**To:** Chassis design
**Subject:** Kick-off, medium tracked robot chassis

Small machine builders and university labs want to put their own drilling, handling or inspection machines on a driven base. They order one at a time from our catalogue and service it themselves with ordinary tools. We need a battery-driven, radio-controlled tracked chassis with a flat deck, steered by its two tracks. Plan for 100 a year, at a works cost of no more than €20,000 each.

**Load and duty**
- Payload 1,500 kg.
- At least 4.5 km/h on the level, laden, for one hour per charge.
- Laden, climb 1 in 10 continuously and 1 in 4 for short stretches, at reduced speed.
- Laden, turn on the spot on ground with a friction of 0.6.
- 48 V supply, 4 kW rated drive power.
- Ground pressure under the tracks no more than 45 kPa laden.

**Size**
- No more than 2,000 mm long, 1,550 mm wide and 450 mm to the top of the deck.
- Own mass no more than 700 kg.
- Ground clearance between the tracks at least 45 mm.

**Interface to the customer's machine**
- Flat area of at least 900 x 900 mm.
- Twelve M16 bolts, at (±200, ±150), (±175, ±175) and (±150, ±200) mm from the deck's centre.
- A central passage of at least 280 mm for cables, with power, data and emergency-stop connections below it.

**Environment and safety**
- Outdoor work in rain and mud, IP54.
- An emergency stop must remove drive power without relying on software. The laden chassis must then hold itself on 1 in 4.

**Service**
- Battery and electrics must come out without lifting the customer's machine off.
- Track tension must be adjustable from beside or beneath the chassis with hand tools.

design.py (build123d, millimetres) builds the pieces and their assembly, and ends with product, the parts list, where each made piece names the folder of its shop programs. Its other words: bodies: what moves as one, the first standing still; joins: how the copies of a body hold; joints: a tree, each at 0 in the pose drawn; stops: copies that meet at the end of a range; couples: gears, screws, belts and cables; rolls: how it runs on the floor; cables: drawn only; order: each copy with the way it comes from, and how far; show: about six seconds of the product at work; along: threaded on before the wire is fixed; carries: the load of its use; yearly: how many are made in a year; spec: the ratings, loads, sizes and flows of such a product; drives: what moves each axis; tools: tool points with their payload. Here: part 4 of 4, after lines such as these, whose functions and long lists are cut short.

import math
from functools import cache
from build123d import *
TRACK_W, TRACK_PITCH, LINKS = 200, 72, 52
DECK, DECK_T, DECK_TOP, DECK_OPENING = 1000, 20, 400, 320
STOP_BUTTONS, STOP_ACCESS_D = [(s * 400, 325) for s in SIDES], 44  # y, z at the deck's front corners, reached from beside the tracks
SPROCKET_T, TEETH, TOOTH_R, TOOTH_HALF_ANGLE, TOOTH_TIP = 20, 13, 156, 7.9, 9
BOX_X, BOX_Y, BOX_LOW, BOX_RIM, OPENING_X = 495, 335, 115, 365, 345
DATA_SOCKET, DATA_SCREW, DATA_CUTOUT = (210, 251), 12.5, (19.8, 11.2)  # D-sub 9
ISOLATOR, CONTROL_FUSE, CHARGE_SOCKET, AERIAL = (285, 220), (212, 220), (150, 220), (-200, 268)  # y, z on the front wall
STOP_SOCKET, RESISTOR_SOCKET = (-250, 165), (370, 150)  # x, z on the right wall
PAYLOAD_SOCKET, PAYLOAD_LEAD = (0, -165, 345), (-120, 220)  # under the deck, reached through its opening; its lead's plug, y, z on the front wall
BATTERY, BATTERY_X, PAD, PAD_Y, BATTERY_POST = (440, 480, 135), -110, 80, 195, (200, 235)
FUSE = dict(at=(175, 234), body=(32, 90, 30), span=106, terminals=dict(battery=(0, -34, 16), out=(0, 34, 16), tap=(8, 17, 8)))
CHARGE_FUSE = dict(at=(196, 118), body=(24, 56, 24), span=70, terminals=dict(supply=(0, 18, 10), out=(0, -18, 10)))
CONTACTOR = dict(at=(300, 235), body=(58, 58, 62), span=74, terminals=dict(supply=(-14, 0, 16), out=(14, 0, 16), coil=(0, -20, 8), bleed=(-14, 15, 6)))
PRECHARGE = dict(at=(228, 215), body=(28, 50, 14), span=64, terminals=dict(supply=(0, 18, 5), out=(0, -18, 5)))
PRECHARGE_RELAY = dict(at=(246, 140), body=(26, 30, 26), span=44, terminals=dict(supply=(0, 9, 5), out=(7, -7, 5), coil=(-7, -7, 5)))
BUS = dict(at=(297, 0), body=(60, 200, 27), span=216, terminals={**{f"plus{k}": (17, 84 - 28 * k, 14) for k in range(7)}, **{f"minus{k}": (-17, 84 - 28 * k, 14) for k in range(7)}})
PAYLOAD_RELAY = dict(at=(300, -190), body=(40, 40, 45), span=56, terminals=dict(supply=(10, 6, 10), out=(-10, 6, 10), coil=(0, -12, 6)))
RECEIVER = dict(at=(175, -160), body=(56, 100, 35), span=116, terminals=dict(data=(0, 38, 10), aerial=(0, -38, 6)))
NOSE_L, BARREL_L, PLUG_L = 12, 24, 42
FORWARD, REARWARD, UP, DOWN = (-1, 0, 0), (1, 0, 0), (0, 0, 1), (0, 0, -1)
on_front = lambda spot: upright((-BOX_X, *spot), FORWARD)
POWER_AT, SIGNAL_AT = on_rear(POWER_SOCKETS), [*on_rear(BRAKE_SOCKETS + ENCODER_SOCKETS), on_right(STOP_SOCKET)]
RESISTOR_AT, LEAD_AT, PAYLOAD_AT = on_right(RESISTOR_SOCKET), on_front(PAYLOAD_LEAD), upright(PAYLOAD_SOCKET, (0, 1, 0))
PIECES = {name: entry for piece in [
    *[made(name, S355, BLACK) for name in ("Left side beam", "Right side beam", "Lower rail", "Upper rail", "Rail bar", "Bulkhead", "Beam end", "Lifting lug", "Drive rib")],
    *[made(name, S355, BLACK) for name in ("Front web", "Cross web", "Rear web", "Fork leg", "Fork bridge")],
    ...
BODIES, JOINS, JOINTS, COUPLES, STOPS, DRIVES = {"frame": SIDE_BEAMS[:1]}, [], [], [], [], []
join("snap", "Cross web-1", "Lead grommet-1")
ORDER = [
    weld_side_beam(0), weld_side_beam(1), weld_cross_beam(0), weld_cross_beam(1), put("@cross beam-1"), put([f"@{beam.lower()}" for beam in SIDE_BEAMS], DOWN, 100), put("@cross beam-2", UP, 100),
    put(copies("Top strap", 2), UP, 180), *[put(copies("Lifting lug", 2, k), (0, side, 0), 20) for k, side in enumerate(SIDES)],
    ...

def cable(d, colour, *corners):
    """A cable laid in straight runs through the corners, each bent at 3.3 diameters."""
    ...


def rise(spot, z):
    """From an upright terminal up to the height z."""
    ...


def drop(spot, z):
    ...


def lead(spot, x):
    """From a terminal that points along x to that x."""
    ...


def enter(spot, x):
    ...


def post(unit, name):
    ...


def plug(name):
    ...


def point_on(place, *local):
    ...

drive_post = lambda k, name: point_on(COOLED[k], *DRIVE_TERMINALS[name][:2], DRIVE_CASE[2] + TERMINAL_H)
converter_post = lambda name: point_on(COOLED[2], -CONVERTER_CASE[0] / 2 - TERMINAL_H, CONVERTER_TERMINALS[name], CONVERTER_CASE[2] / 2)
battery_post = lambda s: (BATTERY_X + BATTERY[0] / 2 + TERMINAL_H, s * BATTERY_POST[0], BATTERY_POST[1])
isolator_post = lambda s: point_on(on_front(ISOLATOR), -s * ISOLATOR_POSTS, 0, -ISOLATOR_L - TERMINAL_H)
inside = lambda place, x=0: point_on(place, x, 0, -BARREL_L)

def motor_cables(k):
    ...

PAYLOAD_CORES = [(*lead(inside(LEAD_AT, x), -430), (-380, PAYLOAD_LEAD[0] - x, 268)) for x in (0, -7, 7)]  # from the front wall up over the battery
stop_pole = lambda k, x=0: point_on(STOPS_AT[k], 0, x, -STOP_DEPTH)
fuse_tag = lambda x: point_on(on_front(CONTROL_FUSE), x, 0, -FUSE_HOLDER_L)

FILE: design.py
# 48 V, 140 A rated, 255 A peak: battery (200 A, 300 for 30 s) > fuse > isolator > contactor > busbar block, in 35 mm2. The charge socket joins behind the main fuse by its own of 40 A.
#   From the block's fuses, 16 mm2 to each servo drive (47 A rated, 105 A peak) and 6 mm2 through the payload relay and the plug in the front wall to the payload socket.
#   Each drive feeds its motor by three cores of 10 mm2 in a screened sleeve and a plug of 125 A, and reads its encoder by a shielded lead, both through the rear wall.
#   Each drive's chopper feeds its own braking resistor by 6 mm2 and the plug in the right wall: together 4.5 kW at 58 V and 2 kW for good, against 4 kW from a laden descent of 15 degrees
#   at full speed. While the battery takes no charge, the controller holds the speed to what the resistors bear.
# 24 V, 6 A: from the converter, which taps the isolator by the control fuse, to the control board; from there 0.3 A to the logic of each drive and 0.1 A to the receiver.
#   With a flat battery, 48 V on the charge socket feed this rail and release the brakes.
# Stop loop, 24 V, 2.4 A: board > both stop buttons > the receiver's stop relay > the payload socket, whose plug alone closes the loop, through its two buttons and those of the machine on the deck > board.
#   It feeds both drives' safe torque off, and the board's switches for the contactor (0.3 A), the precharge relay, the payload relay and both brakes (0.9 A each).
#   So any stop leaves the busbar block dead and lets the brakes fall, without software.
#   At a start the precharge relay feeds the unloaded block through its resistor; once the drives report 90%, the contactor closes, and after it the payload relay. The board reads the contactor's auxiliary contact.
# 5 V and 3.3 V, 0.1 A: made on the board for its controller. One CAN bus joins board, drives, receiver, data socket and payload socket.
CABLES = [
    cable(12, "red", battery_post(1), *drop(post(FUSE, "battery"), BATTERY_POST[1])),
    cable(12, "red", *rise(post(FUSE, "out"), ISOLATOR[1]), isolator_post(-1)),
    cable(12, "red", *lead(isolator_post(1), -330), (-130, 302, 255), (200, 302, 255), *drop(post(CONTACTOR, "supply"), 255)),
    cable(12, "red", *rise(post(CONTACTOR, "out"), 275), *drop(post(BUS, "plus0"), 275)),
    cable(12, "black", *lead(battery_post(-1), 200), *drop(post(BUS, "minus6"), BATTERY_POST[1])),
    cable(8, "red", *rise(post(BUS, "plus1"), 215), *enter(drive_post(1, "plus"), 390)),
    cable(8, "black", *rise(post(BUS, "minus2"), 256), *enter(drive_post(1, "minus"), 380)),
    cable(8, "red", *rise(post(BUS, "plus4"), 256), *enter(drive_post(0, "plus"), 390)),
    cable(8, "black", *rise(post(BUS, "minus5"), 256), *enter(drive_post(0, "minus"), 385)),
    cable(3, "red", *rise(post(PRECHARGE, "supply"), 215), *drop(post(CONTACTOR, "bleed"), 215)),
    cable(3, "red", *rise(post(PRECHARGE, "out"), 190), *drop(post(PRECHARGE_RELAY, "supply"), 190)),
    cable(3, "red", *rise(post(PRECHARGE_RELAY, "out"), 205), (297, 90, 205), (297, 50, 205), *drop(post(BUS, "plus2"), 205)),
    cable(4, "grey", *rise(plug("precharge"), 212), *drop(post(PRECHARGE_RELAY, "coil"), 212)),
    cable(4, "grey", *rise(plug("payload_coil"), 205), *drop(post(PAYLOAD_RELAY, "coil"), 205)),
    cable(4, "red", *lead(isolator_post(1), -400), (-400, 302, 190), (-400, CONTROL_FUSE[0] + 5, 190), *enter(fuse_tag(-5), -400)),
    cable(4, "red", *lead(fuse_tag(5), -420), (-420, 207, 284), (-300, -200, 284), (250, -200, 284), *enter(converter_post("plus"), 250)),
    cable(4, "black", *rise(post(BUS, "minus4"), 215), (238, -70, 254), *enter(converter_post("minus"), 238)),
    cable(6, "grey", *lead(converter_post("out"), 210), (210, -240, 195), (210, -90, 195), *drop(plug("supply"), 195)),
    cable(5, "grey", *rise(plug("coil"), 225), (300, 150, 225), *drop(post(CONTACTOR, "coil"), 225)),
    cable(5, "yellow", *rise(plug("stop"), 185), (128, -26, 185), (128, 275, 165), (STOP_SOCKET[0], 275, STOP_SOCKET[1]), inside(SIGNAL_AT[4])),
    cable(5, "yellow", point_on(SIGNAL_AT[4], 0, 0, PLUG_L), (STOP_SOCKET[0], STOP_BUTTONS[1][0], STOP_SOCKET[1]), *enter(stop_pole(1), STOP_SOCKET[0])),
    cable(5, "yellow", *lead(stop_pole(1, -5.5), -415), *enter(stop_pole(0, -5.5), -415)),
    cable(5, "grey", *rise(post(RECEIVER, "data"), 205), (178, -40, 205), *drop(plug("receiver"), 205)),
    cable(4, "black", *rise(post(RECEIVER, "aerial"), AERIAL[1]), *enter(inside(on_front(AERIAL)), 100)),
    cable(4, "grey", *rise(plug("data"), 245), (200, 175, 245), (335, 175, 250), (385, 200, 268), *enter((BOX_X - 10, *DATA_SOCKET), 440)),
    cable(6, "red", *rise(post(FUSE, "tap"), 200), *drop(post(CHARGE_FUSE, "supply"), 200)),
    cable(6, "red", *lead(inside(on_front(CHARGE_SOCKET), 5), -410), (-370, 145, 266), (130, 145, 266), *drop(post(CHARGE_FUSE, "out"), 266)),
    cable(6, "black", *lead(inside(on_front(CHARGE_SOCKET), -5), -410), (-370, 155, 266), (200, 155, 266), *drop(post(BUS, "minus0"), 266)),
    cable(6, "red", *rise(post(BUS, "plus3"), 240), (340, -60, 240), *drop(post(PAYLOAD_RELAY, "supply"), 240)),
    cable(14, "black", inside(PAYLOAD_AT), (PAYLOAD_SOCKET[0], -400, PAYLOAD_SOCKET[2]), (-330, -400, 250), (-590, -400, 250), *enter(point_on(LEAD_AT, 0, 0, PLUG_L), -590)),
    cable(6, "red", *PAYLOAD_CORES[0], (50, -120, 268), (130, -60, 266), (225, -110, 266), *drop(post(PAYLOAD_RELAY, "out"), 266)),
    cable(6, "black", *PAYLOAD_CORES[1], (40, -113, 268), (135, -12, 278), *drop(post(BUS, "minus3"), 235)),
    cable(4, "grey", *PAYLOAD_CORES[2], (130, -127, 268), *drop(plug("payload"), 250)),
    *motor_cables(0), *motor_cables(1),
]

product = {
    "name": "Medium tracked robot chassis",
    "yearly": 100,
    "pieces": PIECES, "bodies": BODIES, "joins": JOINS, "joints": JOINTS, "couples": COUPLES, "stops": STOPS, "drives": DRIVES, "cables": CABLES, "order": ORDER,
    "tools": [{"on": "Deck-1", "at": [0, 0, DECK_TOP], "payload_kg": 1500}],
    "carries": [{"on": ["Deck-1"], "newtons": 14715}],
    "rolls": {"along": list(FORWARD), "wheels": []},  # it runs and steers on its two tracks, so no wheel touches the floor
    "show": [{"move": {"roll": turns * TEETH * TRACK_PITCH, "left sprocket": -360 * turns, "right sprocket": -360 * turns}, "seconds": seconds} for turns, seconds in ((1.5, 2.5), (-0.5, 2.5), (0, 1))],
    "spec": {"size": [1780, 1385, 400], "grams": 580000, "volts": 48, "watts": 4000, "ip": 54},
}
